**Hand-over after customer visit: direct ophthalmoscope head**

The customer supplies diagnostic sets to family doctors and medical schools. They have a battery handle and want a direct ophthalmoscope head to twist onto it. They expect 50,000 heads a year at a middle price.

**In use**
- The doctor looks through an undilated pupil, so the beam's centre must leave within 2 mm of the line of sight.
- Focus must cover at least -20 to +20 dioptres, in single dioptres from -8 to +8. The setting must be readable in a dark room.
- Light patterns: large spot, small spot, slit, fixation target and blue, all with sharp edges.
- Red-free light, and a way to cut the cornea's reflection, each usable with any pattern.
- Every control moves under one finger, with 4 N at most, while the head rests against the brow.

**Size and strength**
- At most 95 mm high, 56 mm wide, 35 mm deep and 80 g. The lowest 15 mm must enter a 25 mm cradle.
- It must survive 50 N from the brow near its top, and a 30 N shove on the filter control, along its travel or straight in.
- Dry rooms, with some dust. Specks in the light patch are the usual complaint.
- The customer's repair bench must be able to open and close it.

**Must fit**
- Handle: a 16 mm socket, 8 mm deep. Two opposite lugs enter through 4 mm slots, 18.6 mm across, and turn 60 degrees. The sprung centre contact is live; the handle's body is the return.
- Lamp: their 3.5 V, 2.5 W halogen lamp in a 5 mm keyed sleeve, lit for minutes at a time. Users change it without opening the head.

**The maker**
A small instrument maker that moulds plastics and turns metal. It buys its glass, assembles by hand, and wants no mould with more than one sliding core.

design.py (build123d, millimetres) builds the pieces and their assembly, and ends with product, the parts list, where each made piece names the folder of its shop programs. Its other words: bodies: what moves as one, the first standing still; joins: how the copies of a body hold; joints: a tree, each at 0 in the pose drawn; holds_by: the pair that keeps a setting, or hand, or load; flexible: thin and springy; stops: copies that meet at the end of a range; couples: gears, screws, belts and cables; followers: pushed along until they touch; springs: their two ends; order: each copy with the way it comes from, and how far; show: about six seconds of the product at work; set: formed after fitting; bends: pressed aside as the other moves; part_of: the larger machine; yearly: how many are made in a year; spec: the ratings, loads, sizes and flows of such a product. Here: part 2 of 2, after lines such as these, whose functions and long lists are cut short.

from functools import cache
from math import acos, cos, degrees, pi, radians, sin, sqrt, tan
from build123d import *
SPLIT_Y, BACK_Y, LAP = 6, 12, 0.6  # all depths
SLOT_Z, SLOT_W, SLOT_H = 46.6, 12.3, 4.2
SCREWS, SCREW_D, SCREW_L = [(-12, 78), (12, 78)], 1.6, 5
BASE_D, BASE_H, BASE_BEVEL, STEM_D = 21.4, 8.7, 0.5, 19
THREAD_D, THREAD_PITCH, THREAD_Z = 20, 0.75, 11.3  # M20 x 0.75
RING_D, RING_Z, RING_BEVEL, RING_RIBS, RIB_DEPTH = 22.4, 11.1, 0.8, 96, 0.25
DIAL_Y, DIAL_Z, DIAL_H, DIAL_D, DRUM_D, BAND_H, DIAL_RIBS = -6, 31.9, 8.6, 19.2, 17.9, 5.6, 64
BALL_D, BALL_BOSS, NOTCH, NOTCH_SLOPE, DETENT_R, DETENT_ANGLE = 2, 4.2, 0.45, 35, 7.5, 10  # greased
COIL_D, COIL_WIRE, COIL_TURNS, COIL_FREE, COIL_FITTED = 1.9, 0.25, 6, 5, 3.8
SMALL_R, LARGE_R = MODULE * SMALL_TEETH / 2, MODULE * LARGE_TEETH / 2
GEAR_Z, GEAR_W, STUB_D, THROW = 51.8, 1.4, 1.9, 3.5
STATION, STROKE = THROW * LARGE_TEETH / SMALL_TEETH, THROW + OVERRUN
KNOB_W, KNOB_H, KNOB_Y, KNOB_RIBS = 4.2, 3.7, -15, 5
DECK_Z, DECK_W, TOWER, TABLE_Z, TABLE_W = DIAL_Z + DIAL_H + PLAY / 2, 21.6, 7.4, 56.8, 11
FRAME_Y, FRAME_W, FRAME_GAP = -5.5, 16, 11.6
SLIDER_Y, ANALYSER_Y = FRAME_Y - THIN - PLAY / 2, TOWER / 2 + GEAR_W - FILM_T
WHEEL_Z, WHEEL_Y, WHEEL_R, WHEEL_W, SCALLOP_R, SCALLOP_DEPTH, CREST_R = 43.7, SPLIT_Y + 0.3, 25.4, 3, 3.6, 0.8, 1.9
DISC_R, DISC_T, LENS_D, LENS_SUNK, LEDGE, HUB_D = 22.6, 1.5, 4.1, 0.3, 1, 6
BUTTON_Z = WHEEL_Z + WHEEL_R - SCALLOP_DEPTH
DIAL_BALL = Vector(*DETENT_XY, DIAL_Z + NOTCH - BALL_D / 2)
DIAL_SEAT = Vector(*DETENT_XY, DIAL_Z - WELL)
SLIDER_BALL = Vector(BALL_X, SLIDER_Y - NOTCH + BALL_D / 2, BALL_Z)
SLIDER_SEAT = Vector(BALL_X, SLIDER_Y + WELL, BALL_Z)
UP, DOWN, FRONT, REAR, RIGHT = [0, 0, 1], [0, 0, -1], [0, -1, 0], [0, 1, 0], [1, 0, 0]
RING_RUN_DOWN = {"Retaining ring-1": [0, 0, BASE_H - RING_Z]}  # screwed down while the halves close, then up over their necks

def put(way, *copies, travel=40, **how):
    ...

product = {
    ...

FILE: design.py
    "bodies": {
        "frame": ["Base-1"],
        "ring": ["Retaining ring-1"],
        "wheel": ["Wheel rim-1", "Lens disc-1", "Number film-1"],
        "button": ["Index button-1"],
        "dial": ["Aperture dial-1", "Aperture mask-1", "Dial lid-1", "Blue filter-1", "Fixation target-1"],
        "dial ball": ["Detent ball-1"],
        "slider": ["Slider-1"],
        "slider ball": ["Detent ball-2"],
        "gear": ["Stepped gear-1"],
        "rack": ["Filter rack-1", "Green filter-1", "Beam polarizer-1", "Sight polarizer-1"],
    },

    "joins": [
        ["Lamp-1", "Lamp ring-1", "press"],  # it pulls out with about 8 N; the handle's contact presses its shoulder on the base
        ["Insert-1", "Housing-1", "press"], ["Insert-2", "Housing-1", "press"],  # knurled and melted in
        ["Wheel rim-1", "Lens disc-1", "stake"],  # the horn meets only the four lugs
        ["Brow bumper-1", "Cover-1", "glue"],  # self-adhesive: it peels off to bare the screws
        ["Number film-1", "Lens disc-1", "glue"], ["Front window-1", "Housing-1", "glue"],
        ["Condenser-1", "Base-1", "glue"], ["Dial carrier-1", "Base-1", "glue"], ["Dial pin-1", "Dial carrier-1", "glue"],
        ["Mirror holder-1", "Dial carrier-1", "glue"],  # epoxy behind both posts, once the spot is aimed and the deck screws are tight
        *[[copy, "Mirror holder-1", "glue"] for copy in ("Objective-1", "Mirror-1")],
        *[[copy, "Aperture dial-1", "glue"] for copy in ("Aperture mask-1", "Dial lid-1", "Blue filter-1", "Fixation target-1")],
        *[[copy, "Filter rack-1", "glue"] for copy in ("Green filter-1", "Beam polarizer-1", "Sight polarizer-1")],
        *[[copy, "Cover-1", "glue"] for copy in ("Magnifier-1", "Rear window-1")],
    ],
    "joints": [
        {"name": "focus", "type": "hinge", "on": "frame", "moves": "wheel", "at": [0, WHEEL_Y + LEDGE, WHEEL_Z], "axis": REAR,
         "holds_by": ["Index button-1", "Wheel rim-1"]},
        {"name": "aperture", "type": "hinge", "on": "frame", "moves": "dial", "at": [0, DIAL_Y, DIAL_Z], "axis": UP,
         "holds_by": ["Detent ball-1", "Aperture dial-1"]},
        {"name": "filter", "type": "slide", "on": "frame", "moves": "slider", "at": [0, SLIDER_Y, SLOT_Z], "axis": RIGHT,
         "range": [-STROKE, STROKE], "holds_by": ["Detent ball-2", "Slider-1"]},
        {"name": "ring", "type": "screw", "on": "frame", "moves": "ring", "at": [0, 0, RING_Z], "axis": UP, "pitch": THREAD_PITCH,
         "range": [(BASE_H - RING_Z) / THREAD_PITCH * 360, 0], "holds_by": ["Retaining ring-1", "Housing-1"]},  # turned only to close or open the head
        {"name": "gear", "type": "hinge", "on": "frame", "moves": "gear", "at": [0, FRAME_Y, GEAR_Z], "axis": FRONT},
        {"name": "rack", "type": "slide", "on": "frame", "moves": "rack", "at": [0, 0, TABLE_Z], "axis": RIGHT, "range": [-2 * STROKE, 2 * STROKE]},
        {"name": "index", "type": "slide", "on": "frame", "moves": "button", "at": [0, WHEEL_Y, BUTTON_Z], "axis": UP, "range": [0, SCALLOP_DEPTH]},
        {"name": "dial detent", "type": "slide", "on": "frame", "moves": "dial ball", "at": DIAL_BALL, "axis": DOWN, "range": [0, NOTCH]},
        {"name": "slider detent", "type": "slide", "on": "frame", "moves": "slider ball", "at": SLIDER_BALL, "axis": REAR, "range": [0, NOTCH]},
    ],
    "stops": [{"joint": "filter", "at": end, "between": ["Slider-1", "Housing-1"]} for end in (-STROKE, STROKE)],
    "couples": [
        {"follows": "gear", "drive": "filter", "ratio": degrees(1 / SMALL_R), "between": ["Stepped gear-1", "Slider-1"]},
        {"follows": "rack", "drive": "gear", "ratio": -radians(LARGE_R), "between": ["Filter rack-1", "Stepped gear-1"]},
    ],
    "followers": [
        {"joint": "index", "between": ["Index button-1", "Wheel rim-1"], "toward": -1},
        {"joint": "dial detent", "between": ["Detent ball-1", "Aperture dial-1"], "toward": -1},
        {"joint": "slider detent", "between": ["Detent ball-2", "Slider-1"], "toward": -1},
    ],
    "bends": [["Index spring-1", "Index button-1"]],
    "springs": [
        {"copy": "Detent spring-1", "from": ["frame", DIAL_SEAT], "to": ["dial ball", DIAL_SEAT + (0, 0, COIL_FITTED)]},
        {"copy": "Detent spring-2", "from": ["frame", SLIDER_SEAT], "to": ["slider ball", SLIDER_SEAT - (0, COIL_FITTED, 0)]},
    ],
    "order": [
        {"put": ["Base-1"]}, put(DOWN, "Lamp ring-1"), put(UP, "Retaining ring-1"), put(UP, "Condenser-1"), put(UP, "Dial carrier-1"),
        put(UP, "Dial pin-1", "Detent spring-1"), put(UP, "Detent ball-1"),
        {"group": "dial", "steps": [{"put": ["Aperture dial-1"]}, put(UP, "Aperture mask-1"), put(UP, "Dial lid-1"),
                                    put(DOWN, "Blue filter-1", "Fixation target-1")]},
        put(UP, "@dial"),
        {"group": "holder", "steps": [{"put": ["Mirror holder-1"]}, put(DOWN, "Objective-1"), put(UP, "Mirror-1")]},
        put(UP, "@holder"), put(UP, "Deck screw-1", "Deck screw-2"),
        {"group": "rack", "steps": [{"put": ["Filter rack-1"]}, put(DOWN, "Green filter-1", "Beam polarizer-1"), put(REAR, "Sight polarizer-1")]},
        put(RIGHT, "@rack"),
        put(FRONT, "Stepped gear-1", "Detent spring-2"), put(FRONT, "Detent ball-2"), put(FRONT, "Slider-1"),
        {"group": "housing", "steps": [{"put": ["Housing-1"]}, put(REAR, "Insert-1", "Insert-2"), put(REAR, "Front window-1")]},
        put(FRONT, "@housing", aside=RING_RUN_DOWN),
        {"group": "cover", "steps": [
            {"put": ["Cover-1"]}, put(FRONT, "Magnifier-1"), put(REAR, "Rear window-1"), put(FRONT, "Index spring-1"), put(FRONT, "Index button-1"),
            {"group": "wheel", "steps": [{"put": ["Wheel rim-1"]}, put(REAR, "Lens disc-1"), put(REAR, "Number film-1")]},
            put(FRONT, "@wheel")]},
        put(REAR, "@cover", aside=RING_RUN_DOWN),
        put(REAR, "Screw-1", "Screw-2"), put(REAR, "Brow bumper-1"), put(DOWN, "Lamp-1"),
    ],
    "show": [
        {"light": True, "seconds": 0.5},
        {"move": {"aperture": 180}, "seconds": 1.5},
        {"move": {"filter": -THROW}, "seconds": 0.6},
        {"move": {"filter": THROW}, "seconds": 0.9},
        {"move": {"filter": 0}, "seconds": 0.5},
        {"move": {"focus": 180}, "seconds": 2},
    ],
    "spec": {"size": [51, None, 85], "volts": 3.5, "watts": 2.5,  # slider and wheel run in narrow gaps, without seals
             "loads": [{"joint": "filter", "newtons": 30}, {"on": "Slider-1", "newtons": 30, "way": REAR, "at": [0, KNOB_Y, SLOT_Z]},
                       {"on": "Cover-1", "newtons": 50, "way": FRONT, "at": [0, BACK_Y, SCREWS[0][1]]}],
             "work": [{"drive": "filter", "by": "finger", "out": "rack", "travel": 4 * STROKE}]},
}
